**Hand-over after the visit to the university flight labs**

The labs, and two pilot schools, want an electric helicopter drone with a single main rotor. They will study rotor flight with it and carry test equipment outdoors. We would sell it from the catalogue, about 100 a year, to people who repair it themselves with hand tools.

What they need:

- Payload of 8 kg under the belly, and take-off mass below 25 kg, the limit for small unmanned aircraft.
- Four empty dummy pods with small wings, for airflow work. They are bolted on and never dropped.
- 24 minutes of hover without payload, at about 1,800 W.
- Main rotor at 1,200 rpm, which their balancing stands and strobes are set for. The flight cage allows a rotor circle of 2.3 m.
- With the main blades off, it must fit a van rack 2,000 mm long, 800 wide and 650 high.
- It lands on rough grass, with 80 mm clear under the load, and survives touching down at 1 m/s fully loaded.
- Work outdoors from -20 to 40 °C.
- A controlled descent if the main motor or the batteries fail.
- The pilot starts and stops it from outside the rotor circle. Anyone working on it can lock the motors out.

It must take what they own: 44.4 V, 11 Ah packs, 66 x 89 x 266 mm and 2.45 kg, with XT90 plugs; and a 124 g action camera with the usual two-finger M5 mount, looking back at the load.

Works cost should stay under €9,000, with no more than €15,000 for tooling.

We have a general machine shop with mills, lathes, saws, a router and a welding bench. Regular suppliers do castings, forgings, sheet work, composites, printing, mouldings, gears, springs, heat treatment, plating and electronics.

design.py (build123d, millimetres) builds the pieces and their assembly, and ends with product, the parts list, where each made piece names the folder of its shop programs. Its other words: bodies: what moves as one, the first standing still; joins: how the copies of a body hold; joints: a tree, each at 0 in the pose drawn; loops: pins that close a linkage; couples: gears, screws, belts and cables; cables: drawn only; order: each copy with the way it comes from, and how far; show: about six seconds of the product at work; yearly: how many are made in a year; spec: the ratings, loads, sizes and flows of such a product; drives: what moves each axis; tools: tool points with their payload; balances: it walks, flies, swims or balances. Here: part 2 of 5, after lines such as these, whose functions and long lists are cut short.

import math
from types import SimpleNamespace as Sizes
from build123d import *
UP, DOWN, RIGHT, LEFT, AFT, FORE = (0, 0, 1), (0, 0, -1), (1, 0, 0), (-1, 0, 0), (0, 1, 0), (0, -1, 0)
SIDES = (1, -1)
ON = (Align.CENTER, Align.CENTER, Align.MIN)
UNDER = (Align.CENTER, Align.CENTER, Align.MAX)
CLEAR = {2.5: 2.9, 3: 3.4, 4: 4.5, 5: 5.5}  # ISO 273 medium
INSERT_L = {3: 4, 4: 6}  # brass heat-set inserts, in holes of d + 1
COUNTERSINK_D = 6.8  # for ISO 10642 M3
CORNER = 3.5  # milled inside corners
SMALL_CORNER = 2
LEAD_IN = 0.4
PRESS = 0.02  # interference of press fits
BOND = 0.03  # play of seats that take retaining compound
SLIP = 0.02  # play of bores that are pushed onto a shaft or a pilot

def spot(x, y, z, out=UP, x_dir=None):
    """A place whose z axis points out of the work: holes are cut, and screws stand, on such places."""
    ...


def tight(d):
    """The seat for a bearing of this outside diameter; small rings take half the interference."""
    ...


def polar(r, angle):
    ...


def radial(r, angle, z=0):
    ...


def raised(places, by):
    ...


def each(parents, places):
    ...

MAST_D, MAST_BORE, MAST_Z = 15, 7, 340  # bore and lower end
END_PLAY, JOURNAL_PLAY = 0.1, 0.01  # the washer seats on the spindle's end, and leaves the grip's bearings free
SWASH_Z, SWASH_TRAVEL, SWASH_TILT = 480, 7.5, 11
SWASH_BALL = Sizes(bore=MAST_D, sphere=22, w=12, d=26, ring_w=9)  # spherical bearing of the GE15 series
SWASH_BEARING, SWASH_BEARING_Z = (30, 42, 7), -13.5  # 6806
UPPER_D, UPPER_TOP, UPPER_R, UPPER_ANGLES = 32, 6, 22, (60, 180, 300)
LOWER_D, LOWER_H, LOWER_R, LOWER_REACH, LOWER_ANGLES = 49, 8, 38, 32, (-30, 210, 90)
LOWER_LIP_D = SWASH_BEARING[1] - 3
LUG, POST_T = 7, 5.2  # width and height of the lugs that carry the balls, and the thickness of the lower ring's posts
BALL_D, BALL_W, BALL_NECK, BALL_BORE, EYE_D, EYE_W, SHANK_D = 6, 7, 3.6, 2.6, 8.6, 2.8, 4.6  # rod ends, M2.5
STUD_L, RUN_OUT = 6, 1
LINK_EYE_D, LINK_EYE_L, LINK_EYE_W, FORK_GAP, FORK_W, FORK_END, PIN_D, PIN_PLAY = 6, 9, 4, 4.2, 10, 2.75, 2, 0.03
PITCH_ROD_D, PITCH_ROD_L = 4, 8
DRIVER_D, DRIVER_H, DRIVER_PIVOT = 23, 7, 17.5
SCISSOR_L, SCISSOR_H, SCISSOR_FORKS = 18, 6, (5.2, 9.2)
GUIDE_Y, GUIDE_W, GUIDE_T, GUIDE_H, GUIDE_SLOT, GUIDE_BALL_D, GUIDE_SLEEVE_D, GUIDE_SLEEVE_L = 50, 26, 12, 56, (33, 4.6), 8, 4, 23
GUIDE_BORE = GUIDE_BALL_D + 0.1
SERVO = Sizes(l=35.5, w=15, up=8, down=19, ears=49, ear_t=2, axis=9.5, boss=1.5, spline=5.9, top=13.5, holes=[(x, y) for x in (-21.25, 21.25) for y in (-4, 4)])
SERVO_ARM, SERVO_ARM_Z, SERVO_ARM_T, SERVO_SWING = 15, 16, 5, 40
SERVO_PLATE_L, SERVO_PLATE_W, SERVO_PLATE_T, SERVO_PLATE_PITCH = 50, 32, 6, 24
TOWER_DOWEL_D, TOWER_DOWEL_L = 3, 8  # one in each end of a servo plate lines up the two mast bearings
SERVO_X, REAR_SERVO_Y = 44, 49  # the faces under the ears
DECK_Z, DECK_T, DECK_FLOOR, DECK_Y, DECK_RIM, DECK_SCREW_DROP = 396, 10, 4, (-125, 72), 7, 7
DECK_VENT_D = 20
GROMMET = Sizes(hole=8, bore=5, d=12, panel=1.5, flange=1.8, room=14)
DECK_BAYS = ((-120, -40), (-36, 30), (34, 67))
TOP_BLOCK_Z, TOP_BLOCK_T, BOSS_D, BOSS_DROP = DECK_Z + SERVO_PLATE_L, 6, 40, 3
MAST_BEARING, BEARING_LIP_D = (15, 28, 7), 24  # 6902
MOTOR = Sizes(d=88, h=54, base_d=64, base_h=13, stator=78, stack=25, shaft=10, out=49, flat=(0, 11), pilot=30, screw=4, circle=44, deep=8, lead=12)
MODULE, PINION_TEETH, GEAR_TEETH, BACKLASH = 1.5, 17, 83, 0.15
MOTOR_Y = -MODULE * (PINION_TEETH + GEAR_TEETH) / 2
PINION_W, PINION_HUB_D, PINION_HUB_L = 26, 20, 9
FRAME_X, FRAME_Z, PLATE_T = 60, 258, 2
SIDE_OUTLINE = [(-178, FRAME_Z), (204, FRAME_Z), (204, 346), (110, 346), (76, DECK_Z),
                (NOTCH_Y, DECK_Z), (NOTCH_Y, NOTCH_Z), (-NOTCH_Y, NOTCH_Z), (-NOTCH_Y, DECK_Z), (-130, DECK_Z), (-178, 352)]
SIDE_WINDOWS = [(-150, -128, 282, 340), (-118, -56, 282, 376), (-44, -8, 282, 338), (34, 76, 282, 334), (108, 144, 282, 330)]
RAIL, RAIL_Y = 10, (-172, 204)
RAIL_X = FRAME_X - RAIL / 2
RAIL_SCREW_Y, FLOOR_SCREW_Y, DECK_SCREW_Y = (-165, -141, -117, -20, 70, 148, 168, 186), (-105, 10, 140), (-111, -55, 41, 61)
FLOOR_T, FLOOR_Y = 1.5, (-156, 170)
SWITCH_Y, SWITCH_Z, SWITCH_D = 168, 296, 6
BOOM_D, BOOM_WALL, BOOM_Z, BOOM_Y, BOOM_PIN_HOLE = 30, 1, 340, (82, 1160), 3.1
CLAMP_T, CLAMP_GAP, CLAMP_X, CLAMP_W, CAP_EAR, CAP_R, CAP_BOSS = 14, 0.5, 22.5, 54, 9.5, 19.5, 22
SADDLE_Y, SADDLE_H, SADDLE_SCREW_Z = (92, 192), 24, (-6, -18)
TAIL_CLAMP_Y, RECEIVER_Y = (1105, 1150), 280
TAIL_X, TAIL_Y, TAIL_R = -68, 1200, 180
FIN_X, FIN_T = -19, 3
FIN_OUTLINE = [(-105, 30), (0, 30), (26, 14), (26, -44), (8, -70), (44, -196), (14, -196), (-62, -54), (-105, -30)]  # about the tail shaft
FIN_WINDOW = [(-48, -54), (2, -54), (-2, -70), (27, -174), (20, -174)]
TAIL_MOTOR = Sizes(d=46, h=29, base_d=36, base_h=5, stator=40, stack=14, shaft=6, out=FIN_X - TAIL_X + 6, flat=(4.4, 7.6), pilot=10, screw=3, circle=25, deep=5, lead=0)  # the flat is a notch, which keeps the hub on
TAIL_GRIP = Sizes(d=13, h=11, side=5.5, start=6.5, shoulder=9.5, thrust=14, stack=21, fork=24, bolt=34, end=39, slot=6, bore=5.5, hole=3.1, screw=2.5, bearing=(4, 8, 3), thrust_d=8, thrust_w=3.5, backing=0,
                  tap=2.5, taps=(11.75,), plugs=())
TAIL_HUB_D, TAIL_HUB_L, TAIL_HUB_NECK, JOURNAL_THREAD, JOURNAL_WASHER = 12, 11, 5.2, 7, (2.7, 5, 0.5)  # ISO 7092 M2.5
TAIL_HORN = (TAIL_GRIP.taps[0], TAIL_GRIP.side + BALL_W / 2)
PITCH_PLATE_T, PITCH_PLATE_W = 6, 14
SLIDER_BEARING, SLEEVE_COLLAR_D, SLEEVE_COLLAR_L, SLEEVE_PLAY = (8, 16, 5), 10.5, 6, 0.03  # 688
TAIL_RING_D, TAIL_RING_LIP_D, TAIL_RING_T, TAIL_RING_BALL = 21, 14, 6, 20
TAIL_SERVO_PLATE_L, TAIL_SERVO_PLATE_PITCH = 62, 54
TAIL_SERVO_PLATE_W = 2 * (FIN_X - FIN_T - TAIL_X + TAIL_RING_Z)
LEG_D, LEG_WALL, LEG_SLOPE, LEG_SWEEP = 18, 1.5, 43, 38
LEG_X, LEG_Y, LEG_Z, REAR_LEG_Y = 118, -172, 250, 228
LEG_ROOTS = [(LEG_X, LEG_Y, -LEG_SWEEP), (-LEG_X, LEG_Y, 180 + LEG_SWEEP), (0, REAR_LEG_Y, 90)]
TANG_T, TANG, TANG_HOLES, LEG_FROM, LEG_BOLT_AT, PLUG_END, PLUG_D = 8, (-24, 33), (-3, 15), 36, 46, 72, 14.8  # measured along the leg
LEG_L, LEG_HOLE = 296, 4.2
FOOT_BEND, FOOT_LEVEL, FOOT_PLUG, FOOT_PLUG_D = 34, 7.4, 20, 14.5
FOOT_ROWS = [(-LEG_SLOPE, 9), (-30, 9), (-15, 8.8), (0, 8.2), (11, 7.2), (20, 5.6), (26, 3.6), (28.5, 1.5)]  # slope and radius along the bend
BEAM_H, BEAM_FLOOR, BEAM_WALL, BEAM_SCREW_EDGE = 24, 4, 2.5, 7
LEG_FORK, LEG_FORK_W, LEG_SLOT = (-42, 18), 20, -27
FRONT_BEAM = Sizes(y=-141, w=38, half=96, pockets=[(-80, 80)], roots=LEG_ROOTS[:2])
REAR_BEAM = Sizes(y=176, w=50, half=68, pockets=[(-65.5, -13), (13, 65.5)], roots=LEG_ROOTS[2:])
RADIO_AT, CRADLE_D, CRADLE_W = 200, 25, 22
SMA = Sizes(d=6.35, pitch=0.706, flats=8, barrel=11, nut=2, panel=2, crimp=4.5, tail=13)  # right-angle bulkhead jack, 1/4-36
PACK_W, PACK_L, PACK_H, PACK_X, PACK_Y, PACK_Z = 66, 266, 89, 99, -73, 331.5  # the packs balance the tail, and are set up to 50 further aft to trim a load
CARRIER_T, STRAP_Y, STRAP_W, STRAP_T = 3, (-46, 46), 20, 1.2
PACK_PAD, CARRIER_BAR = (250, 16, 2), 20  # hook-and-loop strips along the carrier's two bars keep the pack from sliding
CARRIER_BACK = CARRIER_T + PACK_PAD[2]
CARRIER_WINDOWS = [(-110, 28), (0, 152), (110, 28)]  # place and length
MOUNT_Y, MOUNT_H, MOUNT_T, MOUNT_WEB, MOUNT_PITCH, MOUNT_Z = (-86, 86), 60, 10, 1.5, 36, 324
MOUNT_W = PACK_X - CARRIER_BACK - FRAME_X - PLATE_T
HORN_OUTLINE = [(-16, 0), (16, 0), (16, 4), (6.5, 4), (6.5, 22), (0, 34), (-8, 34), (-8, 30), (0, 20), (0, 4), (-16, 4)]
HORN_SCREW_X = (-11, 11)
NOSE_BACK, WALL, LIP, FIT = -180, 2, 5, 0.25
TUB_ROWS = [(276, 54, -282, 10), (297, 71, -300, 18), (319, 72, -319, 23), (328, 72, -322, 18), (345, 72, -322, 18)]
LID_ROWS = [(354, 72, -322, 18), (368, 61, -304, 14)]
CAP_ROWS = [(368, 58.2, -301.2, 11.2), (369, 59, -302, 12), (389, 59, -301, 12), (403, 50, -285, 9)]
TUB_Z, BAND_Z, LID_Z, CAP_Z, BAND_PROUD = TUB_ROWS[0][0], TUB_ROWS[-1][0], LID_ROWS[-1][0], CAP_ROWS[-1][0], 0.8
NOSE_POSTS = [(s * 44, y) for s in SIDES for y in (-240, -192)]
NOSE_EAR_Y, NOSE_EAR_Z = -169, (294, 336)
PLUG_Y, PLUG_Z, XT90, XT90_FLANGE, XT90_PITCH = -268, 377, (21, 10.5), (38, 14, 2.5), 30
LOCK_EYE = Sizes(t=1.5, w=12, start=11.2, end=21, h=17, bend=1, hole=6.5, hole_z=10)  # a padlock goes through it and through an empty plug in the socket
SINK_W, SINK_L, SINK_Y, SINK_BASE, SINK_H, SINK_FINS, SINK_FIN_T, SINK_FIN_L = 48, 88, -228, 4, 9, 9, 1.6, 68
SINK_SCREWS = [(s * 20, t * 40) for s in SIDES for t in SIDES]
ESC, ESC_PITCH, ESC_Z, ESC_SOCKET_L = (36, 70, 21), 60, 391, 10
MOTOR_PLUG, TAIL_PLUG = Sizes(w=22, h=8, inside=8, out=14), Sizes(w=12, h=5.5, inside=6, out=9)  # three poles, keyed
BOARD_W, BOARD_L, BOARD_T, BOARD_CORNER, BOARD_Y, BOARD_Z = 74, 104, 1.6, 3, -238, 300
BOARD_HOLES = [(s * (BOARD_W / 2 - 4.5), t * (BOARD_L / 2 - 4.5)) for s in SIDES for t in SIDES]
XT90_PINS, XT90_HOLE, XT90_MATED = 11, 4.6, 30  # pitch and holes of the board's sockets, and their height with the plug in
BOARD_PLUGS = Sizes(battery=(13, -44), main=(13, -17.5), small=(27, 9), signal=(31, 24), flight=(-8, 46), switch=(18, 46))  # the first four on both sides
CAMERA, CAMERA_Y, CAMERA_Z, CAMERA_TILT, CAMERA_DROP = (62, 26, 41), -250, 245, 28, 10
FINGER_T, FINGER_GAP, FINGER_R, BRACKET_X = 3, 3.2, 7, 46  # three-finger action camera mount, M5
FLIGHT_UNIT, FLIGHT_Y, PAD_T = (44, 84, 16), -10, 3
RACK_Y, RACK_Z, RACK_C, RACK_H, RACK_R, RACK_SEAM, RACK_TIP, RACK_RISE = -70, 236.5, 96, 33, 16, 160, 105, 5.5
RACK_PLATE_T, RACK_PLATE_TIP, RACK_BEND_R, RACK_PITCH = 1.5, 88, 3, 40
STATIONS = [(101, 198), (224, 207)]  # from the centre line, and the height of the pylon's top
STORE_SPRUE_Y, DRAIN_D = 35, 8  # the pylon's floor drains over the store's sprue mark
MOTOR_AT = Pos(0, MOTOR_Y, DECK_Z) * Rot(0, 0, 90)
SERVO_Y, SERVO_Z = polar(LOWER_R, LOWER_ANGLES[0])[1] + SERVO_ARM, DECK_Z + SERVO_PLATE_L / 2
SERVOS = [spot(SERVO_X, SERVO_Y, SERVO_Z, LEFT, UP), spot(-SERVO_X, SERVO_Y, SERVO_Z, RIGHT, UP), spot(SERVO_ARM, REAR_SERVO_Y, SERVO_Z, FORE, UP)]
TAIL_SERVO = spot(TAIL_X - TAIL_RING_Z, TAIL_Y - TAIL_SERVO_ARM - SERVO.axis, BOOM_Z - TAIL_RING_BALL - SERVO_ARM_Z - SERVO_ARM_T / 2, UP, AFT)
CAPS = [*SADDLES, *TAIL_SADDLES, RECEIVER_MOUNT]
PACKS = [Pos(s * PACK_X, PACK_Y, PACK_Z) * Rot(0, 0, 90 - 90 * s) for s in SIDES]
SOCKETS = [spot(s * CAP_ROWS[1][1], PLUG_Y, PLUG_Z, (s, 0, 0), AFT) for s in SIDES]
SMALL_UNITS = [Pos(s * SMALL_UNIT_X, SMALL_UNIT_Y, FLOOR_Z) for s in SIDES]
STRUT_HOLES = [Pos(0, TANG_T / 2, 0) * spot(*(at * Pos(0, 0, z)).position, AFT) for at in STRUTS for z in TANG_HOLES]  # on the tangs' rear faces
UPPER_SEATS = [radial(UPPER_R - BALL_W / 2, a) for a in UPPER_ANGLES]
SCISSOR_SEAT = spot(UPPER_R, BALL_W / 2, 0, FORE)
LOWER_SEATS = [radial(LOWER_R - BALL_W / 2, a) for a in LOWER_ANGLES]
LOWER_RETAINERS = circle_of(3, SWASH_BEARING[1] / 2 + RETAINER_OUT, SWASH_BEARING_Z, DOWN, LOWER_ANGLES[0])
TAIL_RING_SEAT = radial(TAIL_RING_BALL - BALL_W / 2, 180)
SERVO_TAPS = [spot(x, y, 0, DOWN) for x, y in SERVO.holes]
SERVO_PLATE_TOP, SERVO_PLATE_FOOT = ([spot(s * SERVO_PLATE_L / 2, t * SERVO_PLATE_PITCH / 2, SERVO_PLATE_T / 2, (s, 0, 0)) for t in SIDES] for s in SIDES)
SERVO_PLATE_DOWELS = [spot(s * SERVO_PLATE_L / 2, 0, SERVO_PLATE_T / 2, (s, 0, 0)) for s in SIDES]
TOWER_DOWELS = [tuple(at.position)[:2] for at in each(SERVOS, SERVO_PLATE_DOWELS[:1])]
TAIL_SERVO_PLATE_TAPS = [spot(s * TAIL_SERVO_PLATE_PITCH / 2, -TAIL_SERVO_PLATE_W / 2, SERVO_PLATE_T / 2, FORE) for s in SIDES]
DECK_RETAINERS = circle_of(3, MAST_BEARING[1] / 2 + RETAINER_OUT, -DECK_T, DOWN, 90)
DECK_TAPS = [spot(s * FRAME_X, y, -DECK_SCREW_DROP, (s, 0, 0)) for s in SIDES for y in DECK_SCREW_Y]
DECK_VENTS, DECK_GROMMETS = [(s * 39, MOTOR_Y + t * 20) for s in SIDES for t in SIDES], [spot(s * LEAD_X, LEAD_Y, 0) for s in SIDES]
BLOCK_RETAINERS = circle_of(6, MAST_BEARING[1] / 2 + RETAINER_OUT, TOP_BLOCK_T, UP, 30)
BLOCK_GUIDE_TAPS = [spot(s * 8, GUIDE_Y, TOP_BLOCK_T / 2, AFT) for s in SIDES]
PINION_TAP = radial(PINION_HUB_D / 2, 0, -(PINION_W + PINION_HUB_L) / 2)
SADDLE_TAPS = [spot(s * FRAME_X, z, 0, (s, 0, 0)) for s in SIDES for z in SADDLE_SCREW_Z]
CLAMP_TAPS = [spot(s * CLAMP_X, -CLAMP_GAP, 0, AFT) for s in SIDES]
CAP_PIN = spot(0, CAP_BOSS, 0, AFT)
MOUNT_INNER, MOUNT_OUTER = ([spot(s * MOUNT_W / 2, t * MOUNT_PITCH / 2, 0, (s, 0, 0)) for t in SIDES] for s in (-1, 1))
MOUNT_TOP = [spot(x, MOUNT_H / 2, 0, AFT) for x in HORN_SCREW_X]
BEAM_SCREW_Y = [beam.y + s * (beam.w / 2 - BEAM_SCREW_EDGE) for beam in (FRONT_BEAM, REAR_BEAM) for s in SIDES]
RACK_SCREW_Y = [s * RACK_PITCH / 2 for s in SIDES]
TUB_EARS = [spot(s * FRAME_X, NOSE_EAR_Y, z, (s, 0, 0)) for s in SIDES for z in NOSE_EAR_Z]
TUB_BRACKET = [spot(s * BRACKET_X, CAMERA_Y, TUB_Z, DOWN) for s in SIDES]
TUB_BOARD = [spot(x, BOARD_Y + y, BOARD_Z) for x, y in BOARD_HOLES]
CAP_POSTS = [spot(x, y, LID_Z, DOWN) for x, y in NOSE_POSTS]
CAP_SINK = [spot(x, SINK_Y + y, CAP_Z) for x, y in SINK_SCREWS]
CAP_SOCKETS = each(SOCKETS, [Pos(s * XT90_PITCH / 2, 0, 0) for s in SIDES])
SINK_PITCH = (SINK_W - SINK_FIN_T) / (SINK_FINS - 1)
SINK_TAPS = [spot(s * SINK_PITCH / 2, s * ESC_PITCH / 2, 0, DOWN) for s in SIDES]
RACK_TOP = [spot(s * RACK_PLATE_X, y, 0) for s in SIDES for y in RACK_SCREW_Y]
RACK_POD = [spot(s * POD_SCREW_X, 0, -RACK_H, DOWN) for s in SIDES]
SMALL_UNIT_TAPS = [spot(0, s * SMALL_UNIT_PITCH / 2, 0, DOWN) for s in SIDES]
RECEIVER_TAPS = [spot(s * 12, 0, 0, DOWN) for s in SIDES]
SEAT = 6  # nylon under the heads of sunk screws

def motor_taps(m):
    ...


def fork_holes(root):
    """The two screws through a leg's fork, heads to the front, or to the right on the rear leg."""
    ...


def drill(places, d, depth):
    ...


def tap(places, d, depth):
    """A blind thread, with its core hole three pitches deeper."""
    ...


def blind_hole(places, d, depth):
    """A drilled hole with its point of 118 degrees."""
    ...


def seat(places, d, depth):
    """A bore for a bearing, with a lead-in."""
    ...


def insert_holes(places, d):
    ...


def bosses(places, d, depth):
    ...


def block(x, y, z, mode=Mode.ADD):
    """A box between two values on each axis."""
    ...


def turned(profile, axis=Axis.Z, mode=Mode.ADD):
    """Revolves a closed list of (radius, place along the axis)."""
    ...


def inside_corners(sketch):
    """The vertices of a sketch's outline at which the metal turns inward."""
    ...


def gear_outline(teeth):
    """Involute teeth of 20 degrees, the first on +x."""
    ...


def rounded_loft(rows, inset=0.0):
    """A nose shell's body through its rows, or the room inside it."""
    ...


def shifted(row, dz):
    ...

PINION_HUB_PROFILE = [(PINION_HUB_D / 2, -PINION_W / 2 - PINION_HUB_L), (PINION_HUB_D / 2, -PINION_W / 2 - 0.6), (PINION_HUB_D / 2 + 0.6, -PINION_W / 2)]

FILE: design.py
def make_pinion():
    with BuildPart() as part:
        extrude(gear_outline(PINION_TEETH), PINION_W / 2, both=True)
        turned([(0, PINION_HUB_PROFILE[0][1]), *PINION_HUB_PROFILE, (0, -PINION_W / 2)])
        drill([spot(0, 0, PINION_W / 2)], MOTOR.shaft + BOND, PINION_W + PINION_HUB_L)
        drill([PINION_TAP], 4, PINION_HUB_D / 2)
    return part.part


# ================================================================ swashplate and links
UPPER_REACH, UPPER_SPIGOT, UPPER_SEAT = 28, (SWASH_BEARING[0] - BOND) / 2, (SWASH_BALL.d + BOND) / 2
UPPER_PROFILE = [(UPPER_SPIGOT - LEAD_IN, SWASH_BEARING_Z), (UPPER_SPIGOT, SWASH_BEARING_Z + LEAD_IN), (UPPER_SPIGOT, SWASH_BEARING_Z + SWASH_BEARING[2]), (UPPER_D / 2, SWASH_BEARING_Z + SWASH_BEARING[2]),
                 (UPPER_D / 2, -LUG / 2), (UPPER_REACH, -LUG / 2), (UPPER_REACH, LUG / 2), (UPPER_D / 2, LUG / 2), (SWASH_BALL.d / 2 + 0.5, UPPER_TOP)]
UPPER_BORE = [(SWASH_BALL.sphere / 2 + 0.5, UPPER_TOP), (SWASH_BALL.sphere / 2 + 0.5, SWASH_BALL.ring_w / 2), (UPPER_SEAT, SWASH_BALL.ring_w / 2), (UPPER_SEAT, SWASH_BEARING_Z + LEAD_IN), (UPPER_SEAT + LEAD_IN, SWASH_BEARING_Z)]


def make_upper_ring():
    with BuildPart() as part:
        with BuildSketch() as plan:
            Circle(UPPER_D / 2 + 0.5)
            with PolarLocations((UPPER_R - BALL_W / 2) / 2, 3, UPPER_ANGLES[0]):
                Rectangle(UPPER_R - BALL_W / 2, LUG)
            with Locations((0, BALL_W / 2)):
                Rectangle(UPPER_R + LUG / 2, 5, align=(Align.MIN, Align.MIN))
            fillet(inside_corners(plan), 1.6)
        extrude(amount=UPPER_D, both=True)
        turned(UPPER_PROFILE + UPPER_BORE, mode=Mode.INTERSECT)
        drill(UPPER_SEATS, 2.5, 8)
        drill([SCISSOR_SEAT], 2.5, 5)
    return part.part


def make_lower_ring():
    with BuildPart() as part:
        with BuildSketch(Plane.XY.offset(SWASH_BEARING_Z)) as plan:
            Circle(LOWER_D / 2)
            with PolarLocations(LOWER_REACH / 2, 3, LOWER_ANGLES[0]):
                Rectangle(LOWER_REACH, LUG)
            fillet(inside_corners(plan), CORNER)
        extrude(amount=LOWER_H)
        with Locations((0, 0, SWASH_BEARING_Z + LOWER_H)):
            with PolarLocations(LOWER_R - BALL_W / 2 - POST_T / 2, 3, LOWER_ANGLES[0]):
                Box(POST_T, LUG, LUG / 2 - SWASH_BEARING_Z - LOWER_H, align=ON)
        with Locations((0, 0, -LUG / 2)):  # room for the rod ends to lean
            with PolarLocations(LOWER_R, 3, LOWER_ANGLES[0]):
                Box(2 * (LOWER_R - LOWER_REACH), 2 * LUG, LOWER_H, align=UNDER, mode=Mode.SUBTRACT)
        seat([spot(0, 0, SWASH_BEARING_Z, DOWN)], tight(SWASH_BEARING[1]), SWASH_BEARING[2])
        drill([spot(0, 0, SWASH_BEARING_Z, DOWN)], LOWER_LIP_D, LOWER_H)
        drill(LOWER_RETAINERS, 3, LOWER_H)
        drill(LOWER_SEATS, 2.5, POST_T)
    return part.part


def stud_profile(z, s=1):
    """An M2.5 stud from a shoulder at z."""
    return [(1.25, z), (1.25, z + s * (STUD_L - 0.3)), (0.95, z + s * STUD_L)]


def make_pitch_rod():
    with BuildPart() as part:
        top = [(PITCH_ROD_D / 2, PITCH_ROD_L / 2), *stud_profile(PITCH_ROD_L / 2), (0, PITCH_ROD_L / 2 + STUD_L)]
        turned(top + [(r, -z) for r, z in top[::-1]])
    return part.part


def make_link_eye():
    with BuildPart() as part:
        turned([(0, -FORK_END), (LINK_EYE_D / 2, -FORK_END), (LINK_EYE_D / 2, LINK_EYE_L), *stud_profile(LINK_EYE_L), (0, LINK_EYE_L + STUD_L)])
        Box(2 * LINK_EYE_D, LINK_EYE_W, 4 * LINK_EYE_L, mode=Mode.INTERSECT)
        drill([spot(0, LINK_EYE_W / 2, 0, AFT)], PIN_D + PIN_PLAY, LINK_EYE_W)
    return part.part


def make_driver_collar():
    with BuildPart() as part:
        with BuildSketch() as plan:
            Circle(DRIVER_D / 2)
            Rectangle(DRIVER_PIVOT + FORK_END, LINK_EYE_W, align=(Align.MIN, Align.CENTER))
            fillet(inside_corners(plan), SMALL_CORNER)
            Circle(MAST_D / 2, mode=Mode.SUBTRACT)
        extrude(amount=DRIVER_H / 2, both=True)
        drill([spot(DRIVER_PIVOT, LINK_EYE_W / 2, 0, AFT)], PIN_D + PIN_PLAY, LINK_EYE_W)
        drill([radial(DRIVER_D / 2, 180)], 3, DRIVER_D / 2)
    return part.part


def make_scissor_arm():
    with BuildPart() as part:
        with BuildSketch():
            with Locations((SCISSOR_L / 2, 0)):
                Rectangle(SCISSOR_L + 2 * FORK_END, FORK_W)
            for x, deep in zip((0, SCISSOR_L), SCISSOR_FORKS):
                with Locations((x, 0)):
                    RectangleRounded(2 * deep, FORK_GAP, 1.6, mode=Mode.SUBTRACT)
        extrude(amount=SCISSOR_H / 2, both=True)
        drill([spot(x, FORK_W / 2, 0, AFT) for x in (0, SCISSOR_L)], PIN_D - PRESS, FORK_W)
    return part.part


def make_swash_guide():
    with BuildPart() as part:
        with BuildSketch() as plan:
            with BuildLine():
                Polyline((-GUIDE_W / 2, 0), (GUIDE_W / 2, 0), (GUIDE_W / 2, 18), (7, GUIDE_H), (-7, GUIDE_H), (-GUIDE_W / 2, 18), close=True)
            make_face()
            fillet(plan.vertices(), SMALL_CORNER)
            with Locations((0, SWASH_Z - TOP_BLOCK_Z)):
                SlotOverall(*GUIDE_SLOT, rotation=90, mode=Mode.SUBTRACT)
            with Locations(*[(at.position.X, TOP_BLOCK_T / 2) for at in BLOCK_GUIDE_TAPS]):
                Circle(CLEAR[3] / 2, mode=Mode.SUBTRACT)
        extrude(amount=GUIDE_T)
        blind_hole([spot(0, GUIDE_H, GUIDE_T / 2, AFT)], GUIDE_BORE, 41)  # the guide ball runs in here
    return part.part


def make_guide_sleeve():
    with BuildPart() as part:
        Cylinder(GUIDE_SLEEVE_D / 2, GUIDE_SLEEVE_L, align=ON)
        drill([spot(0, 0, GUIDE_SLEEVE_L)], BALL_BORE, GUIDE_SLEEVE_L)
    return part.part


# ================================================================ deck and mast tower
def servo_plate(length, width):
    with BuildPart() as part:
        with BuildSketch():
            Rectangle(length, width)
            RectangleRounded(SERVO.l + 0.5, SERVO.w + 0.5, SMALL_CORNER + 0.1, mode=Mode.SUBTRACT)
        extrude(amount=SERVO_PLATE_T)
        drill(SERVO_TAPS, 2.5, SERVO_PLATE_T)
    return part.part


def make_servo_plate():
    with BuildPart() as part:
        add(servo_plate(SERVO_PLATE_L, SERVO_PLATE_W))
        tap(SERVO_PLATE_TOP + SERVO_PLATE_FOOT, 3, 7)
        blind_hole(SERVO_PLATE_DOWELS, TOWER_DOWEL_D - PRESS, TOWER_DOWEL_L / 2 + 0.5)
    return part.part


def make_tail_servo_plate():
    with BuildPart() as part:
        add(servo_plate(TAIL_SERVO_PLATE_L, TAIL_SERVO_PLATE_W))
        tap(TAIL_SERVO_PLATE_TAPS, 3, 8)
    return part.part


def make_deck():
    with BuildPart() as part:
        block((-FRAME_X, FRAME_X), DECK_Y, (-DECK_T, 0))
        with BuildSketch(Plane.XY.offset(-DECK_T)):
            for front, back in DECK_BAYS:
                with Locations((0, (front + back) / 2)):
                    RectangleRounded(2 * (FRAME_X - DECK_RIM), back - front, 4.5)
            Circle(BOSS_D / 2, mode=Mode.SUBTRACT)
        extrude(amount=DECK_T - DECK_FLOOR, mode=Mode.SUBTRACT)
        seat([spot(0, 0, -DECK_T, DOWN)], tight(MAST_BEARING[1]), MAST_BEARING[2])
        drill([spot(0, 0, 0)], BEARING_LIP_D, DECK_T)
        drill([spot(0, MOTOR_Y, 0)], MOTOR.pilot + SLIP, DECK_FLOOR)
        drill([spot(x, y, 0) for x, y in DECK_VENTS], DECK_VENT_D, DECK_FLOOR)
        drill(DECK_GROMMETS, GROMMET.hole, GROMMET.panel)
        drill(raised(DECK_GROMMETS, -GROMMET.panel), GROMMET.room, DECK_FLOOR)
        drill([spot(*tuple((MOTOR_AT * at).position)[:2], 0) for at in motor_taps(MOTOR)], CLEAR[4], DECK_FLOOR)
        drill([spot(*tuple(at.position)[:2], 0) for at in each(SERVOS, SERVO_PLATE_FOOT)], CLEAR[3], DECK_FLOOR)
        drill([spot(x, y, 0) for x, y in TOWER_DOWELS], TOWER_DOWEL_D + PIN_PLAY, DECK_FLOOR)
        drill(DECK_RETAINERS, 3, DECK_T)
        drill(DECK_TAPS, 3, DECK_RIM)
    return part.part


def make_top_block():
    pad = (SERVO_X - SERVO_PLATE_T, SERVO_X + 2)
    with BuildPart() as part:
        with BuildSketch() as plan:
            Circle(BOSS_D / 2)
            for x, y in [((-pad[1], pad[1]), (-10, SERVO_Y + SERVO_PLATE_W / 2)), ((7, SERVO_ARM + SERVO_PLATE_W / 2), (0, GUIDE_Y)), ((-GUIDE_W / 2, 10), (REAR_SERVO_Y - SERVO_PLATE_T - 0.5, GUIDE_Y)),
                         *[((s * pad[0], s * pad[1]), (SERVO_Y - SERVO_PLATE_W / 2, 0)) for s in SIDES]]:
                with Locations((sum(x) / 2, sum(y) / 2)):
                    Rectangle(abs(x[1] - x[0]), y[1] - y[0])
            fillet(inside_corners(plan), CORNER)
        extrude(amount=TOP_BLOCK_T)
        bosses([spot(0, 0, 0)], BOSS_D - 2, BOSS_DROP)
        seat([spot(0, 0, TOP_BLOCK_T)], tight(MAST_BEARING[1]), MAST_BEARING[2])
        drill([spot(0, 0, TOP_BLOCK_T)], BEARING_LIP_D, TOP_BLOCK_T + BOSS_DROP)
        drill(BLOCK_RETAINERS, 3, TOP_BLOCK_T + BOSS_DROP)
        drill([spot(*tuple(at.position)[:2], TOP_BLOCK_T) for at in each(SERVOS, SERVO_PLATE_TOP)], CLEAR[3], TOP_BLOCK_T)
        drill([spot(x, y, TOP_BLOCK_T) for x, y in TOWER_DOWELS], TOWER_DOWEL_D + PIN_PLAY, TOP_BLOCK_T)
        tap(BLOCK_GUIDE_TAPS, 3, 9)
    return part.part


# ================================================================ frame
def make_side_plate():
    """x runs aft and y up."""
    screws = [*[(y, FRAME_Z + RAIL / 2) for y in RAIL_SCREW_Y], *[(y, DECK_Z - DECK_SCREW_DROP) for y in DECK_SCREW_Y], *[(y, BOOM_Z + z) for y in SADDLE_Y for z in SADDLE_SCREW_Z],
              *[(NOSE_EAR_Y, z) for z in NOSE_EAR_Z], *[(PACK_Y + y, MOUNT_Z + s * MOUNT_PITCH / 2) for y in MOUNT_Y for s in SIDES]]
    with BuildPart() as part:
        with BuildSketch() as plan:
            with BuildLine():
                Polyline(*SIDE_OUTLINE, close=True)
            make_face()
            fillet(plan.vertices(), 5)
            for y0, y1, z0, z1 in SIDE_WINDOWS:
                with Locations(((y0 + y1) / 2, (z0 + z1) / 2)):
                    RectangleRounded(y1 - y0, z1 - z0, 8, mode=Mode.SUBTRACT)
            with Locations(*screws):
                Circle(CLEAR[3] / 2, mode=Mode.SUBTRACT)
            with Locations((SWITCH_Y, SWITCH_Z)):
                Circle(SWITCH_D / 2 + 0.2, mode=Mode.SUBTRACT)
        extrude(amount=PLATE_T)
    return part.part


RAIL_HOLES = {3: [*[spot(RAIL / 2, y, RAIL / 2, RIGHT) for y in RAIL_SCREW_Y], *[spot(0, y, RAIL) for y in FLOOR_SCREW_Y]], 4: [spot(0, y, RAIL) for y in (*BEAM_SCREW_Y, *[RACK_Y + y for y in RACK_SCREW_Y])]}


def make_belly_rail():
    with BuildPart() as part:
        block((-RAIL / 2, RAIL / 2), RAIL_Y, (0, RAIL))
        for d, places in RAIL_HOLES.items():
            drill(places, d, RAIL)
    return part.part


def make_floor_plate():
    with BuildPart() as part:
        with BuildSketch():
            with Locations((0, sum(FLOOR_Y) / 2)):
                RectangleRounded(2 * FRAME_X - 1, FLOOR_Y[1] - FLOOR_Y[0], 4)
            for y, length in ((-106, 80), (57, 32), (155, 14)):
                with Locations((0, y)):
                    RectangleRounded(80, length, 6, mode=Mode.SUBTRACT)
            with Locations(*[(s * RAIL_X, y) for s in SIDES for y in FLOOR_SCREW_Y], *[tuple(at.position)[:2] for at in each(SMALL_UNITS, SMALL_UNIT_TAPS)]):
                Circle(CLEAR[3] / 2, mode=Mode.SUBTRACT)
        extrude(amount=FLOOR_T)
    return part.part


def make_damping_pad():
    with BuildPart() as part:
        with BuildSketch():
            RectangleRounded(FLIGHT_UNIT[0] - 2, FLIGHT_UNIT[1] - 2, 4)
        extrude(amount=PAD_T)
    return part.part


def make_boom_saddle():
    with BuildPart() as part:
        with BuildSketch():
            with Locations((0, -(SADDLE_H + CLAMP_GAP) / 2)):
                Rectangle(2 * FRAME_X, SADDLE_H - CLAMP_GAP)
                with Locations((-38.5, 0), (38.5, 0)):
                    RectangleRounded(21, SADDLE_H - 8, 4.5, mode=Mode.SUBTRACT)
            Circle(BOOM_D / 2, mode=Mode.SUBTRACT)
        extrude(amount=CLAMP_T / 2, both=True)
        tap(SADDLE_TAPS, 3, 7)
        tap(CLAMP_TAPS, 4, 12)
    return part.part


def make_tail_saddle():
    with BuildPart() as part:
        block((-CLAMP_W / 2, CLAMP_W / 2), (FIN_X, -CLAMP_GAP), (-CLAMP_T / 2, CLAMP_T / 2))
        Cylinder(BOOM_D / 2, CLAMP_T, mode=Mode.SUBTRACT)
        drill(CLAMP_TAPS, 4, -FIN_X)
    return part.part


def make_boom_cap():
    with BuildPart() as part:
        with BuildSketch() as plan:
            Circle(CAP_R)
            Rectangle(CLAMP_W, 2 * CAP_EAR)
            Rectangle(8, 2 * CAP_BOSS)
            with Locations((0, CLAMP_GAP)):
                Rectangle(CLAMP_W, CAP_BOSS, align=(Align.CENTER, Align.MIN), mode=Mode.INTERSECT)
            fillet(inside_corners(plan), SMALL_CORNER + 0.6)
            Circle(BOOM_D / 2, mode=Mode.SUBTRACT)
        extrude(amount=CLAMP_T / 2, both=True)
        drill(raised(CLAMP_TAPS, CLAMP_GAP + CAP_EAR), CLEAR[4], CAP_EAR)
        drill([CAP_PIN], 3, CAP_BOSS)
    return part.part


BOOM_PINS = [Pos(0, -BOOM_Y[0], -BOOM_Z) * at * spot(0, BOOM_D / 2, 0, AFT) for at in CAPS]


def make_tail_boom():
    with BuildPart() as part:
        with BuildSketch(Plane.XZ):
            Circle(BOOM_D / 2)
            Circle(BOOM_D / 2 - BOOM_WALL, mode=Mode.SUBTRACT)
        extrude(amount=BOOM_Y[0] - BOOM_Y[1])
        drill(BOOM_PINS, BOOM_PIN_HOLE, 3)
    return part.part


def make_receiver_mount():
    with BuildPart() as part:
        block((-CLAMP_W / 2, CLAMP_W / 2), (-CAP_BOSS, -CLAMP_GAP), (-CLAMP_T / 2, CLAMP_T / 2))
        block((-15, 15), (-CAP_BOSS, -CAP_BOSS + 4), (-18, 18))
        Cylinder(BOOM_D / 2, CLAMP_T, mode=Mode.SUBTRACT)
        insert_holes(CLAMP_TAPS, 4)
        drill(CLAMP_TAPS, 4.4, 12)
        drill([spot(0, -CAP_BOSS, at.position.X, FORE) for at in RECEIVER_TAPS], CLEAR[3], 4)
    return part.part


# ================================================================ tail
def make_tail_fin():
    """x runs aft and y up, from the tail shaft."""
    servo = [tuple((TAIL_SERVO * at).position - Vector(0, TAIL_Y, BOOM_Z))[1:] for at in TAIL_SERVO_PLATE_TAPS]
    with BuildPart() as part:
        with BuildSketch() as plan:
            with BuildLine():
                Polyline(*FIN_OUTLINE, close=True)
            make_face()
            fillet(plan.vertices(), 7)
            Circle(TAIL_MOTOR.pilot / 2 + 0.2, mode=Mode.SUBTRACT)
            with Locations(*servo, *[polar(TAIL_MOTOR.circle / 2, a) for a in (45, 135, 225, 315)]):
                Circle(CLEAR[3] / 2, mode=Mode.SUBTRACT)
            with Locations(*[(y - TAIL_Y, s * CLAMP_X) for y in TAIL_CLAMP_Y for s in SIDES]):
                Circle(CLEAR[4] / 2, mode=Mode.SUBTRACT)
            with Locations((sum(TAIL_CLAMP_Y) / 2 - TAIL_Y, 0)):
                RectangleRounded(26, 36, 6, mode=Mode.SUBTRACT)
            with BuildSketch(mode=Mode.SUBTRACT) as window:
                with BuildLine():
                    Polyline(*FIN_WINDOW, close=True)
                make_face()
                fillet(window.vertices(), 3)
        extrude(amount=FIN_T)
    return part.part


TAIL_JOURNAL_END, TAIL_JOURNAL_R = TAIL_GRIP.stack + END_PLAY, (TAIL_GRIP.bearing[0] - JOURNAL_PLAY) / 2
TAIL_HUB_PROFILE = [(TAIL_HUB_D / 2, TAIL_HUB_L / 2), (TAIL_HUB_NECK / 2, TAIL_HUB_L / 2), (TAIL_HUB_NECK / 2, TAIL_GRIP.start), (TAIL_JOURNAL_R, TAIL_GRIP.start),
                    (TAIL_JOURNAL_R, TAIL_JOURNAL_END - 0.2), (TAIL_JOURNAL_R - 0.2, TAIL_JOURNAL_END)]


def make_tail_hub():
    with BuildPart() as part:
        half = [*TAIL_HUB_PROFILE, (0, TAIL_JOURNAL_END)]
        turned(half + [(r, -x) for r, x in half[::-1]], Axis.X)
        drill([spot(0, 0, TAIL_HUB_D / 2)], TAIL_MOTOR.shaft + SLIP, TAIL_HUB_D)
        drill([radial(TAIL_HUB_D / 2, 270)], 3, TAIL_HUB_D / 2)
        tap([radial(TAIL_JOURNAL_END, a) for a in (0, 180)], TAIL_GRIP.screw, JOURNAL_THREAD)
    return part.part


PITCH_PLATE_PINS = [Rot(0, 0, a) * spot(TAIL_HORN[0] + FORK_W / 2, TAIL_HORN[1], 0, RIGHT) for a in (0, 180)]


def make_pitch_plate():
    x, y = TAIL_HORN
    half = [(x + FORK_W / 2, 1), (x + FORK_W / 2, y + FORK_END), (x - FORK_W / 2, y + FORK_END), (x - FORK_W / 2, PITCH_PLATE_W / 2), (-4, PITCH_PLATE_W / 2)]
    with BuildPart() as part:
        with BuildSketch() as plan:
            with BuildLine():
                Polyline(*half, *[(-u, -v) for u, v in half], close=True)
            make_face()
            fillet(inside_corners(plan), 1.6)
            with Locations((x, y), (-x, -y)):
                RectangleRounded(FORK_GAP, 11, 1.6, mode=Mode.SUBTRACT)
            Circle(SLIDER_BEARING[0] / 2, mode=Mode.SUBTRACT)
        extrude(amount=PITCH_PLATE_T / 2, both=True)
        drill(PITCH_PLATE_PINS, PIN_D - PRESS, FORK_W)
    return part.part


SLEEVE_END, SLEEVE_R = -PITCH_PLATE_T / 2 - SLEEVE_COLLAR_L - SLIDER_BEARING[2], (SLIDER_BEARING[0] - BOND) / 2
SLEEVE_PROFILE = [(SLEEVE_R - 0.3, SLEEVE_END), (SLEEVE_R, SLEEVE_END + 0.3), (SLEEVE_R, SLEEVE_END + SLIDER_BEARING[2]), (SLEEVE_COLLAR_D / 2, SLEEVE_END + SLIDER_BEARING[2]),
                  (SLEEVE_COLLAR_D / 2, -PITCH_PLATE_T / 2), (SLEEVE_R, -PITCH_PLATE_T / 2), (SLEEVE_R, PITCH_PLATE_T / 2 - 0.3), (SLEEVE_R - 0.3, PITCH_PLATE_T / 2)]


def make_pitch_sleeve():
    with BuildPart() as part:
        r = (TAIL_MOTOR.shaft + SLEEVE_PLAY) / 2
        turned([(r, SLEEVE_END), *SLEEVE_PROFILE, (r, PITCH_PLATE_T / 2)])
    return part.part


def make_pitch_ring():
    with BuildPart() as part:
        with BuildSketch() as plan:
            Circle(TAIL_RING_D / 2)
            Rectangle(TAIL_RING_BALL - BALL_W / 2, TAIL_RING_T, align=(Align.MAX, Align.CENTER))
            fillet(inside_corners(plan), CORNER)
        extrude(amount=TAIL_RING_T / 2, both=True)
        seat([spot(0, 0, TAIL_RING_T / 2)], SLIDER_BEARING[1] + BOND, SLIDER_BEARING[2])
        drill([spot(0, 0, TAIL_RING_T / 2)], TAIL_RING_LIP_D, TAIL_RING_T)
        tap([TAIL_RING_SEAT], 2.5, 6)
    return part.part


# ================================================================ legs
def beam_place(beam):
    return Pos(0, beam.y, FRAME_Z)


def leg_beam(beam):
    here = beam_place(beam).inverse()
    forks = [Pos(x, y - beam.y) * Rot(0, 0, heading) for x, y, heading in beam.roots]
    with BuildPart() as part:
        with BuildSketch() as plan:
            Rectangle(2 * beam.half, beam.w)
            with Locations(*[at * Pos(sum(LEG_FORK) / 2, 0) for at in forks]):
                Rectangle(LEG_FORK[1] - LEG_FORK[0], LEG_FORK_W)
            fillet(inside_corners(plan), 6.5)
            with Locations(*forks):
                RectangleRounded(-2 * LEG_SLOT, TANG_T + 0.2, 3.1, mode=Mode.SUBTRACT)
        extrude(amount=-BEAM_H)
        with BuildSketch(Plane.XY.offset(-BEAM_H)):
            for x0, x1 in beam.pockets:
                with Locations(((x0 + x1) / 2, 0)):
                    RectangleRounded(x1 - x0, beam.w - 2 * BEAM_WALL, 4.5)
        extrude(amount=BEAM_H - BEAM_FLOOR, mode=Mode.SUBTRACT)
        drill([spot(s * RAIL_X, t * (beam.w / 2 - BEAM_SCREW_EDGE), 0) for s in SIDES for t in SIDES], CLEAR[4], BEAM_FLOOR)
        for root in beam.roots:
            drill([here * at for at in fork_holes(root)], CLEAR[4], LEG_FORK_W / 2)
            drill([here * at for at in fork_holes(root)], 4, LEG_FORK_W)
    return part.part


def make_front_beam():
    return leg_beam(FRONT_BEAM)


def make_rear_beam():
    here = beam_place(REAR_BEAM).inverse()
    with BuildPart() as part:
        add(leg_beam(REAR_BEAM))
        drill([here * at for at in raised(STRUT_HOLES, -TANG_T)], CLEAR[4], BEAM_WALL)
    return part.part

LEG_BOLT = spot(0, -LEG_D / 2, LEG_BOLT_AT, FORE)
PLUG_PROFILE = [(LEG_D / 2 - 1, TANG[0]), (LEG_D / 2, TANG[0] + 1), (LEG_D / 2, LEG_FROM), (PLUG_D / 2, LEG_FROM), (PLUG_D / 2, PLUG_END - 1), (PLUG_D / 2 - 1, PLUG_END)]


def make_leg_plug():
    with BuildPart() as part:
        turned([(0, TANG[0]), *PLUG_PROFILE, (0, PLUG_END)])
        for s in SIDES:
            block((-LEG_D, LEG_D), (s * TANG_T / 2, s * LEG_D), TANG, Mode.SUBTRACT)
        drill([spot(0, TANG_T / 2, z, AFT) for z in TANG_HOLES], LEG_HOLE, TANG_T)
        drill([LEG_BOLT], LEG_HOLE, LEG_D)
    return part.part


def make_leg_tube():
    with BuildPart() as part:
        with BuildSketch(Plane.XY.offset(LEG_FROM)):
            Circle(LEG_D / 2)
            Circle(LEG_D / 2 - LEG_WALL, mode=Mode.SUBTRACT)
        extrude(amount=LEG_L)
        drill([LEG_BOLT], LEG_HOLE, LEG_D)
    return part.part


FOOT_Z = LEG_Z - (LEG_FROM + LEG_L) * math.sin(math.radians(LEG_SLOPE))
FEET = [Pos(x, y, 0) * Rot(0, 0, heading) * Pos((LEG_FROM + LEG_L) * math.cos(math.radians(LEG_SLOPE)), 0, 0) for x, y, heading in LEG_ROOTS]


def make_foot():
    """The sole lies on z = 0, and the toe points along +x."""
    heading = lambda slope: Vector(math.cos(math.radians(slope)), 0, math.sin(math.radians(slope)))
    down, ankle = heading(-LEG_SLOPE), Vector(0, 0, FOOT_Z)
    shin = (FOOT_Z - FOOT_LEVEL - FOOT_BEND * (1 - down.X)) / -down.Z
    centre = ankle + down * shin + heading(90 - LEG_SLOPE) * FOOT_BEND
    with BuildPart() as part:
        for slope, r in FOOT_ROWS:
            with BuildSketch(Plane(centre - heading(90 + slope) * FOOT_BEND, x_dir=AFT, z_dir=heading(slope))):
                Circle(r)
        loft()
        with Locations(spot(*ankle, down, AFT)):
            Cylinder(LEG_D / 2, shin, align=ON)
        bosses([spot(*ankle, down)], FOOT_PLUG_D, FOOT_PLUG)
        split(bisect_by=Plane.XY)
    return part.part


CRADLE_OUTLINE = [(0, 0), (20, 0), (33, 26), (33, 34), (13, 64), (0, 64)]
RADIO_SEAT = Location(Plane((23, 0, 49), x_dir=AFT, z_dir=(30, 0, 20)))
JACK_X, JACK_Z = 21, 10  # the face that the jack's body bears on, and its axis
JACK_SEAT = spot(JACK_X, 0, JACK_Z, RIGHT, UP)
ANTENNA_SEAT = JACK_SEAT * Pos(0, 0, SMA.panel + SMA.nut + 1)
CRADLE_WINDOW = [(13, 23), (26, 23), (28.5, 32), (15, 51), (13, 51)]
CRADLE_SCREW = spot(-16, -5, 32, FORE)


def make_radio_cradle():
    with BuildPart() as part:
        with BuildSketch(Plane.XZ):
            with BuildLine():
                Polyline(*CRADLE_OUTLINE, close=True)
            make_face()
        extrude(amount=CRADLE_W / 2, both=True)
        chamfer(part.edges().filter_by(Axis.Y).group_by(Axis.X)[-1], 1.5)
        Cylinder(CRADLE_D / 2, CRADLE_OUTLINE[-1][1], align=ON)
        block((-20.5, -10), (-5, 6), (26, 38))
        block((JACK_X - 4, JACK_X + SMA.panel), (-CRADLE_W / 2, CRADLE_W / 2), (2, 20))
        block((JACK_X + SMA.panel, 34), (-7, 7), (0, 20), Mode.SUBTRACT)
        with BuildSketch(Plane.XZ):  # room for the leads
            with BuildLine():
                Polyline(*CRADLE_WINDOW, close=True)
            make_face()
        extrude(amount=CRADLE_W, both=True, mode=Mode.SUBTRACT)
        drill([spot(0, 0, 70)], LEG_D + 0.1, 70)
        block((-22, 0), (-0.6, 0.6), (0, 70), Mode.SUBTRACT)
        drill([CRADLE_SCREW], CLEAR[3], 11)
        drill([spot(-16, 6, 32, AFT)], 4, INSERT_L[3])
        block((JACK_X - SMA.flats - FIT, JACK_X), (-SMA.flats / 2 - FIT, SMA.flats / 2 + FIT), (0, 24), Mode.SUBTRACT)  # the jack slides in from the end, and can't turn
        with BuildSketch(Plane(JACK_SEAT)):
            SlotCenterPoint((-JACK_Z, 0), (0, 0), SMA.d + FIT)
        extrude(amount=SMA.panel, mode=Mode.SUBTRACT)
        drill([RADIO_SEAT], 9, 7)
    return part.part


# ================================================================ battery carriers
def make_battery_mount():
    with BuildPart() as part:
        Box(MOUNT_W, MOUNT_H, MOUNT_T)
        with BuildSketch(Plane.XY.offset(MOUNT_T / 2)):
            RectangleRounded(MOUNT_W - 8, MOUNT_PITCH - 9, 4.5)
        extrude(amount=MOUNT_WEB - MOUNT_T, mode=Mode.SUBTRACT)
        tap(MOUNT_INNER + MOUNT_OUTER + MOUNT_TOP, 3, 7)
    return part.part


CARRIER_SCREWS = [spot(y, MOUNT_Z - PACK_Z + s * MOUNT_PITCH / 2, CARRIER_T) for y in MOUNT_Y for s in SIDES]
CARRIERS = [at * spot(-CARRIER_BACK, 0, 0, RIGHT, AFT) for at in PACKS]


def make_battery_carrier():
    with BuildPart() as part:
        with BuildSketch():
            RectangleRounded(PACK_L, PACK_H, 4)
            for y, length in CARRIER_WINDOWS:
                with Locations((y, 0)):
                    RectangleRounded(length, PACK_H - 2 * CARRIER_BAR, 8, mode=Mode.SUBTRACT)
        extrude(amount=CARRIER_T)
        with Locations(*CARRIER_SCREWS):
            CounterSinkHole(CLEAR[3] / 2, COUNTERSINK_D / 2, counter_sink_angle=90)
    return part.part


def make_carrier_horn():
    with BuildPart() as part:
        with BuildSketch():
            with BuildLine():
                Polyline(*HORN_OUTLINE, close=True)
            make_face()
        extrude(amount=MOUNT_T / 2, both=True, dir=UP)
        drill([spot(x, 4, 0, AFT) for x in HORN_SCREW_X], CLEAR[3], 4)
    return part.part


# ================================================================ nose
def make_nose_tub():
    rim = TUB_ROWS[-1]
    (z0, _, y0, _), (z1, _, y1, _) = TUB_ROWS[0], TUB_ROWS[2]
    room = rounded_loft([shifted(TUB_ROWS[0], WALL), shifted(TUB_ROWS[1], 1), *TUB_ROWS[2:], shifted(rim, LIP + 1)], WALL + 0.6)
    with BuildPart() as part:
        add(rounded_loft(TUB_ROWS))
        add(rounded_loft([rim, shifted(rim, LIP)], WALL - BAND_PROUD + FIT - 0.2))
        add(room, mode=Mode.SUBTRACT)
        with BuildSketch(Plane((0, (y0 + y1) / 2, (z0 + z1) / 2), x_dir=RIGHT, z_dir=(0, z0 - z1, y1 - y0))) as panel:  # the panel in the chin
            Polygon((-42, -22), (42, -22), (50, 0), (46, 20), (-46, 20), (-50, 0), align=None)
            fillet(panel.vertices(), 9)
        extrude(amount=0.7, both=True, mode=Mode.SUBTRACT)
        posts = [spot(x, y, LID_Z - WALL) for x, y in NOSE_POSTS]
        bosses(posts, 10.5, LID_Z - WALL - TUB_Z - 1)
        drill(posts, CLEAR[3], SEAT)
        drill(raised(posts, -SEAT), 7, LID_Z - TUB_Z)
        with BuildPart():
            bosses(TUB_BOARD, 8.5, BOARD_Z - TUB_Z - 1)
            add(rounded_loft(TUB_ROWS, WALL - 0.4), mode=Mode.INTERSECT)
        insert_holes(TUB_BOARD, 3)
        bosses(raised(TUB_BRACKET, -1), 8.5, 8)
        insert_holes(TUB_BRACKET, 3)
        for s in SIDES:
            block((s * (FRAME_X - 8), s * FRAME_X), (NOSE_BACK - 1, NOSE_EAR_Y + 6), (NOSE_EAR_Z[0] - 6, NOSE_EAR_Z[1] + 6))
        insert_holes(TUB_EARS, 3)
        with BuildSketch(Plane.XZ.offset(-NOSE_BACK)):  # cable way to the frame
            with Locations((0, 323)):
                RectangleRounded(72, 32, 8)
        extrude(amount=4, mode=Mode.SUBTRACT)
    return part.part


def make_nose_lid():
    band, top = LID_ROWS
    with BuildPart() as part:
        add(rounded_loft([shifted(band, BAND_Z - band[0]), band], -BAND_PROUD))
        add(rounded_loft(LID_ROWS))
        add(rounded_loft([shifted(band, BAND_Z - band[0] - 1), shifted(band, -WALL), shifted(top, -WALL)], WALL - BAND_PROUD - 0.2), mode=Mode.SUBTRACT)
        with BuildSketch(Plane.XY.offset(LID_Z)):
            with Locations((0, BOARD_Y - 2)):
                RectangleRounded(BOARD_W - 2, BOARD_L, 8)
            with Locations((0, PLUG_Y)):
                RectangleRounded(96, 30, 6)
        extrude(amount=-WALL - 1, mode=Mode.SUBTRACT)
        drill([spot(x, y, LID_Z) for x, y in NOSE_POSTS], CLEAR[3], WALL)
    return part.part


def make_nose_cap():
    with BuildPart() as part:
        add(rounded_loft(CAP_ROWS))
        add(rounded_loft([shifted(CAP_ROWS[1], -2), shifted(CAP_ROWS[2], -1), shifted(CAP_ROWS[3], -WALL)], WALL), mode=Mode.SUBTRACT)
        bosses(CAP_POSTS, 8.5, CAP_Z - LID_Z - 1)
        bosses(raised(CAP_SINK, -1), 8, 7)
        with Locations(*SOCKETS):
            with Locations((0, 0, 0)):
                Box(XT90_FLANGE[0], XT90_FLANGE[1] + 1, 8, align=UNDER)
                Box(XT90[0] + 2.4, XT90[1] + 2.4, 8, align=UNDER, mode=Mode.SUBTRACT)
        with Locations((0, SINK_Y, CAP_Z)):
            Box(ESC[0] + 1, ESC[1] + 1, 12, mode=Mode.SUBTRACT)
        insert_holes(CAP_POSTS + CAP_SINK + CAP_SOCKETS, 3)
        with BuildSketch(Plane.XZ.offset(-NOSE_BACK)):  # way for the motor's plug
            with Locations((0, ESC_Z)):
                RectangleRounded(MOTOR_PLUG.w + 4, MOTOR_PLUG.h + 3, 2)
        extrude(amount=4, mode=Mode.SUBTRACT)
    return part.part


def make_heat_sink():
    with BuildPart() as part:
        with BuildSketch():
            RectangleRounded(SINK_W, SINK_L, 2)
        extrude(amount=SINK_BASE)
        with GridLocations(SINK_PITCH, 1, SINK_FINS, 1):
            Box(SINK_FIN_T, SINK_FIN_L, SINK_H, align=ON)
        with GridLocations(SINK_PITCH, 1, SINK_FINS - 4, 1):  # between the screws the fins run to the ends
            Box(SINK_FIN_T, SINK_L, SINK_H, align=ON)
        drill([spot(x, y, SINK_BASE) for x, y in SINK_SCREWS], CLEAR[3], SINK_BASE)
        drill(SINK_TAPS, 3, SINK_BASE)
    return part.part


def make_lock_eye():
    """Its foot lies under a screw of the battery socket, and its leg stands beside the plug."""
    e = LOCK_EYE
    with BuildPart() as part:
        with BuildSketch(Plane.XZ) as side:
            with BuildLine():
                Polyline((e.start, 0), (e.end, 0), (e.end, e.h), (e.end - e.t, e.h), (e.end - e.t, e.t), (e.start, e.t), close=True)
            make_face()
            for x, z, r in ((e.end, 0, e.bend + e.t), (e.end - e.t, e.t, e.bend)):
                fillet([v for v in side.vertices() if math.hypot(v.X - x, v.Y - z) < 1e-6], r)
        extrude(amount=e.w / 2, both=True)
        drill([spot(XT90_PITCH / 2, 0, e.t)], CLEAR[3], e.t)
        drill([spot(e.end, 0, e.hole_z, RIGHT)], e.hole, e.t)
    return part.part


def make_power_board():
    with BuildPart() as part:
        with BuildSketch():
            RectangleRounded(BOARD_W, BOARD_L, BOARD_CORNER)
            with Locations(*BOARD_HOLES):
                Circle(CLEAR[3] / 2, mode=Mode.SUBTRACT)
            with Locations(*[(s * x + t * XT90_PINS / 2, y) for x, y in (BOARD_PLUGS.battery, BOARD_PLUGS.main) for s in SIDES for t in SIDES]):
                Circle(XT90_HOLE / 2, mode=Mode.SUBTRACT)
        extrude(amount=BOARD_T)
    return part.part


BRACKET_H, BRACKET_T, FINGERS_W = TUB_Z - CAMERA_Z, 4, 3 * FINGER_T + 2 * FINGER_GAP


def make_camera_bracket():
    with BuildPart() as part:
        with BuildSketch(Plane.XY.offset(BRACKET_H)):
            RectangleRounded(2 * BRACKET_X + 12, 36, 6)
        extrude(amount=-BRACKET_T)
        for z, w, l in ((BRACKET_H - BRACKET_T, 76, 34), (FINGER_R + 2, 28, 20)):
            with BuildSketch(Plane.XY.offset(z)):
                RectangleRounded(w, l, 3)
        loft()
        for z, w, l in ((BRACKET_H, 74, 30), (FINGER_R + 6, 28, 16)):
            with BuildSketch(Plane.XY.offset(z)):
                RectangleRounded(w, l, 2)
        loft(mode=Mode.SUBTRACT)
        with BuildSketch(Plane.YZ):
            Circle(FINGER_R)
            Rectangle(2 * FINGER_R, FINGER_R + 2, align=(Align.CENTER, Align.MIN))
        extrude(amount=FINGERS_W / 2, both=True)
        for s in SIDES:
            block((s * FINGER_T / 2, s * (FINGER_T / 2 + FINGER_GAP)), (-9, 9), (-9, FINGER_R + 1), Mode.SUBTRACT)
        drill([spot(10, 0, 0, RIGHT)], 5.2, 20)
        drill([spot(s * BRACKET_X, 0, BRACKET_H) for s in SIDES], CLEAR[3], BRACKET_T)
        drill([spot(x, y - CAMERA_Y, BRACKET_H) for x, y in NOSE_POSTS[::2]], 7.5, BRACKET_T)  # the nose opens with the camera on
    return part.part


# ================================================================ belly rack
def rack_section(x, inset=0.0, z=0.0):
    with BuildSketch(Plane.YZ.offset(x)) as section:
        with Locations((0, z - RACK_H / 2)):
            RectangleRounded(RACK_C - 2 * inset, RACK_H - 2 * inset, RACK_R - inset)
    return section.sketch


def pylon_seats(x, z, thick):
    """A pad at the height z for a pylon, and two sunk screws that go down into it."""
    with BuildSketch(Plane.XY.offset(z)) as pad:
        with Locations((x, 0)):
            RectangleRounded(40, RACK_PITCH + 18, 9)
    extrude(pad.sketch, thick, UP)
    drill([spot(x, 0, z, DOWN)], DRAIN_D, 1)  # room for the pylon's sprue mark
    return [spot(x, y, z, DOWN) for y in RACK_SCREW_Y]


def make_rack_centre():
    x, z = STATIONS[0][0], STATIONS[0][1] - RACK_Z
    hangers = [spot(s * RAIL_X, y, 0) for s in SIDES for y in RACK_SCREW_Y]
    with BuildPart() as part:
        extrude(rack_section(-RACK_SEAM), 2 * RACK_SEAM)
        extrude(rack_section(-RACK_SEAM, WALL), 2 * RACK_SEAM, mode=Mode.SUBTRACT)
        seats = pylon_seats(x, z, 6.5) + pylon_seats(-x, z, 6.5)
        bosses(raised(seats, -1), 11.5, -z - 2)
        drill(seats, CLEAR[4], SEAT)
        drill(raised(seats, -SEAT), 8, -z)
        bosses(raised(hangers, -1), 11.5, RACK_H - 2)
        drill(hangers, CLEAR[4], SEAT)
        drill(raised(hangers, -SEAT), 8, RACK_H)
        bosses(raised(RACK_TOP + RACK_POD, -1), 8.5, 7)
        insert_holes(RACK_TOP + RACK_POD, 3)
        drill([spot(0, 0, 0)], GROMMET.room, RACK_H)  # cable way to the pod
    return part.part
